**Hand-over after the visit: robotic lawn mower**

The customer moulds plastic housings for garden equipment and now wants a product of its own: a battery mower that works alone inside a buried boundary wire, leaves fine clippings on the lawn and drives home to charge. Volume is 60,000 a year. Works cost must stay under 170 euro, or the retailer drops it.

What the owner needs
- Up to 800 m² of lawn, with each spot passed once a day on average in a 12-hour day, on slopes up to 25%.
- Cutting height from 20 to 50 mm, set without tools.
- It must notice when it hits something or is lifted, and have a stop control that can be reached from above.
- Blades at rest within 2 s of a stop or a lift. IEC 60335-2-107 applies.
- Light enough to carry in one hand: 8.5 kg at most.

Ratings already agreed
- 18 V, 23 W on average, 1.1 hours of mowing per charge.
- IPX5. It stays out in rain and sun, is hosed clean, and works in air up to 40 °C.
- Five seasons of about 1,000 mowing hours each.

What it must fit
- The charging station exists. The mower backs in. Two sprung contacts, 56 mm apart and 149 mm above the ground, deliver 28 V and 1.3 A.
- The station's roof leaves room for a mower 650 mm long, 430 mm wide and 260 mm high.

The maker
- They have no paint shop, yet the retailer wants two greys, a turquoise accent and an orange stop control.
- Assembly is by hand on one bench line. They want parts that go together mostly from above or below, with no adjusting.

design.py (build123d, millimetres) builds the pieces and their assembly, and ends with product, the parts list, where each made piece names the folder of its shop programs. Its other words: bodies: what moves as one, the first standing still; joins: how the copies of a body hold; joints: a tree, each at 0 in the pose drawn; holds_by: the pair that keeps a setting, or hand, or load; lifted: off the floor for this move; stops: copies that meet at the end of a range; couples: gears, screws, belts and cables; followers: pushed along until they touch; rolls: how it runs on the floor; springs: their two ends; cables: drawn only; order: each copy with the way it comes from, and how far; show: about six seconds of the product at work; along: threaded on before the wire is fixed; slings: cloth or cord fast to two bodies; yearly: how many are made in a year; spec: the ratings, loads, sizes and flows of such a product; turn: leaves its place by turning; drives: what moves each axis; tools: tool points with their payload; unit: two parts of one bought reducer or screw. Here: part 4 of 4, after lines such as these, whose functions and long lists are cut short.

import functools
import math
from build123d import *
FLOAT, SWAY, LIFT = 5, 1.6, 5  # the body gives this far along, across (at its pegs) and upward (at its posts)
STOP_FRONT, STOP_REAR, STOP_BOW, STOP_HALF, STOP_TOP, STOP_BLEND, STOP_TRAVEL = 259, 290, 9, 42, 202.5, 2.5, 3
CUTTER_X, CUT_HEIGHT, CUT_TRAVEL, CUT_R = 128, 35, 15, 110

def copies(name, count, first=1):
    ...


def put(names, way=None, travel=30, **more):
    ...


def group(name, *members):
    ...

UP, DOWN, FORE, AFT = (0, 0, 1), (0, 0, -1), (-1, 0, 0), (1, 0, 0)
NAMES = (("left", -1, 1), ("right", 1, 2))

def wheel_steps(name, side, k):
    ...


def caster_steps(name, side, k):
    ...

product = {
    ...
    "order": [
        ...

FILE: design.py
        put(copies("Stop spring", 2), UP, 20), group("stop button", put("Stop button-1"), put("Stop magnet-1", DOWN, 10)), put("@stop button", UP, 40), put(copies("Stop washer", 2), UP, 10), put(copies("Stop screw", 2), UP),
        put("Guard-1", DOWN, 40), put(copies("Guard screw", 3), DOWN), put("Disc hub-1", DOWN, 20), put("Hub screw-1", AFT, 20),
        group("disc", put("Blade disc-1"), put(copies("Blade insert", 3), DOWN, 10), put(copies("Blade", 3), DOWN, 10), put(copies("Blade screw", 3), DOWN, 15)), put("@disc", DOWN, 20), put(copies("Disc screw", 3), DOWN),
        group("beam", put("Caster beam-1"), put(copies("Lift magnet", 2), UP, 10), *[step for n in NAMES for step in caster_steps(*n)]), put("@beam", DOWN, 60), put("Beam pin-1", AFT, 40),
        *[step for n in NAMES for step in wheel_steps(*n)], put(copies("Shell post", 4), UP, 30),
        group("shell", put("Shell-1"), put("Left window rim-1", (0, -1, 0), 20), put("Right window rim-1", (0, 1, 0), 20),
              group("bumper", put("Bumper-1"), put("Bump magnet-1", AFT, 10), put("Magnet screw-1", AFT, 20)), put("@bumper", DOWN, 90), put(copies("Bumper screw", 4), DOWN),
              group("port", put("Charge port-1"), put(copies("Plate sleeve", 2), FORE, 15), put(copies("Charging plate", 2), AFT, 45), put(copies("Plate screw", 2), AFT, 45), put(copies("Ring terminal", 2), FORE, 15), put(copies("Plate nut", 2), FORE, 15)),
              put("@port", DOWN, 50), put("Skirt-1", DOWN, 110), put(copies("Skirt screw", 4) + copies("Port screw", 2), DOWN, 40)),
        put("@shell", UP, 200), put("Cable plug-1", UP),
        group("cover", put("Frame-1"), group("hatch", put("Hatch-1"), put("Hatch magnet-1", DOWN, 10)), put("@hatch", UP),
              put("Hinge pin-1", (0, 1, 0), 26), put("Hinge pin-2", (0, -1, 0), 26), put("Top cover-1", DOWN, 40), put("Rear panel-1", UP), put(copies("Cover screw", 8), DOWN)),
        put("@cover", UP, 60),
    ],

    "show": [
        {"move": {"hatch": 85}, "seconds": 0.8}, {"move": {"height knob": 120}, "seconds": 0.9}, {"move": {"hatch": 0}, "seconds": 0.7},
        {"move": {"roll": 150, "left swivel": 180, "right swivel": 180, "blade disc": 720}, "seconds": 1},
        {"move": {"roll": 700, "blade disc": 2880}, "seconds": 1.8, "steady": True}, {"move": {"shell float.slide": FLOAT, "blade disc": 3240}, "seconds": 0.3},
        {"move": {"shell float.slide": 0, "roll": 560, "left swivel": 0, "right swivel": 0, "blade disc": 3960}, "seconds": 0.8}, {"move": {"stop": STOP_TRAVEL}, "seconds": 0.3},
    ],
    "spec": {"size": [580, 390, 230], "grams": 7300, "volts": 18, "watts": 23, "ip": 45, "run_hours": 1.1,
             "work": [{"drive": "height knob", "by": "finger", "out": "cutting height", "travel": 2 * CUT_TRAVEL, "newtons": 8}]},
}
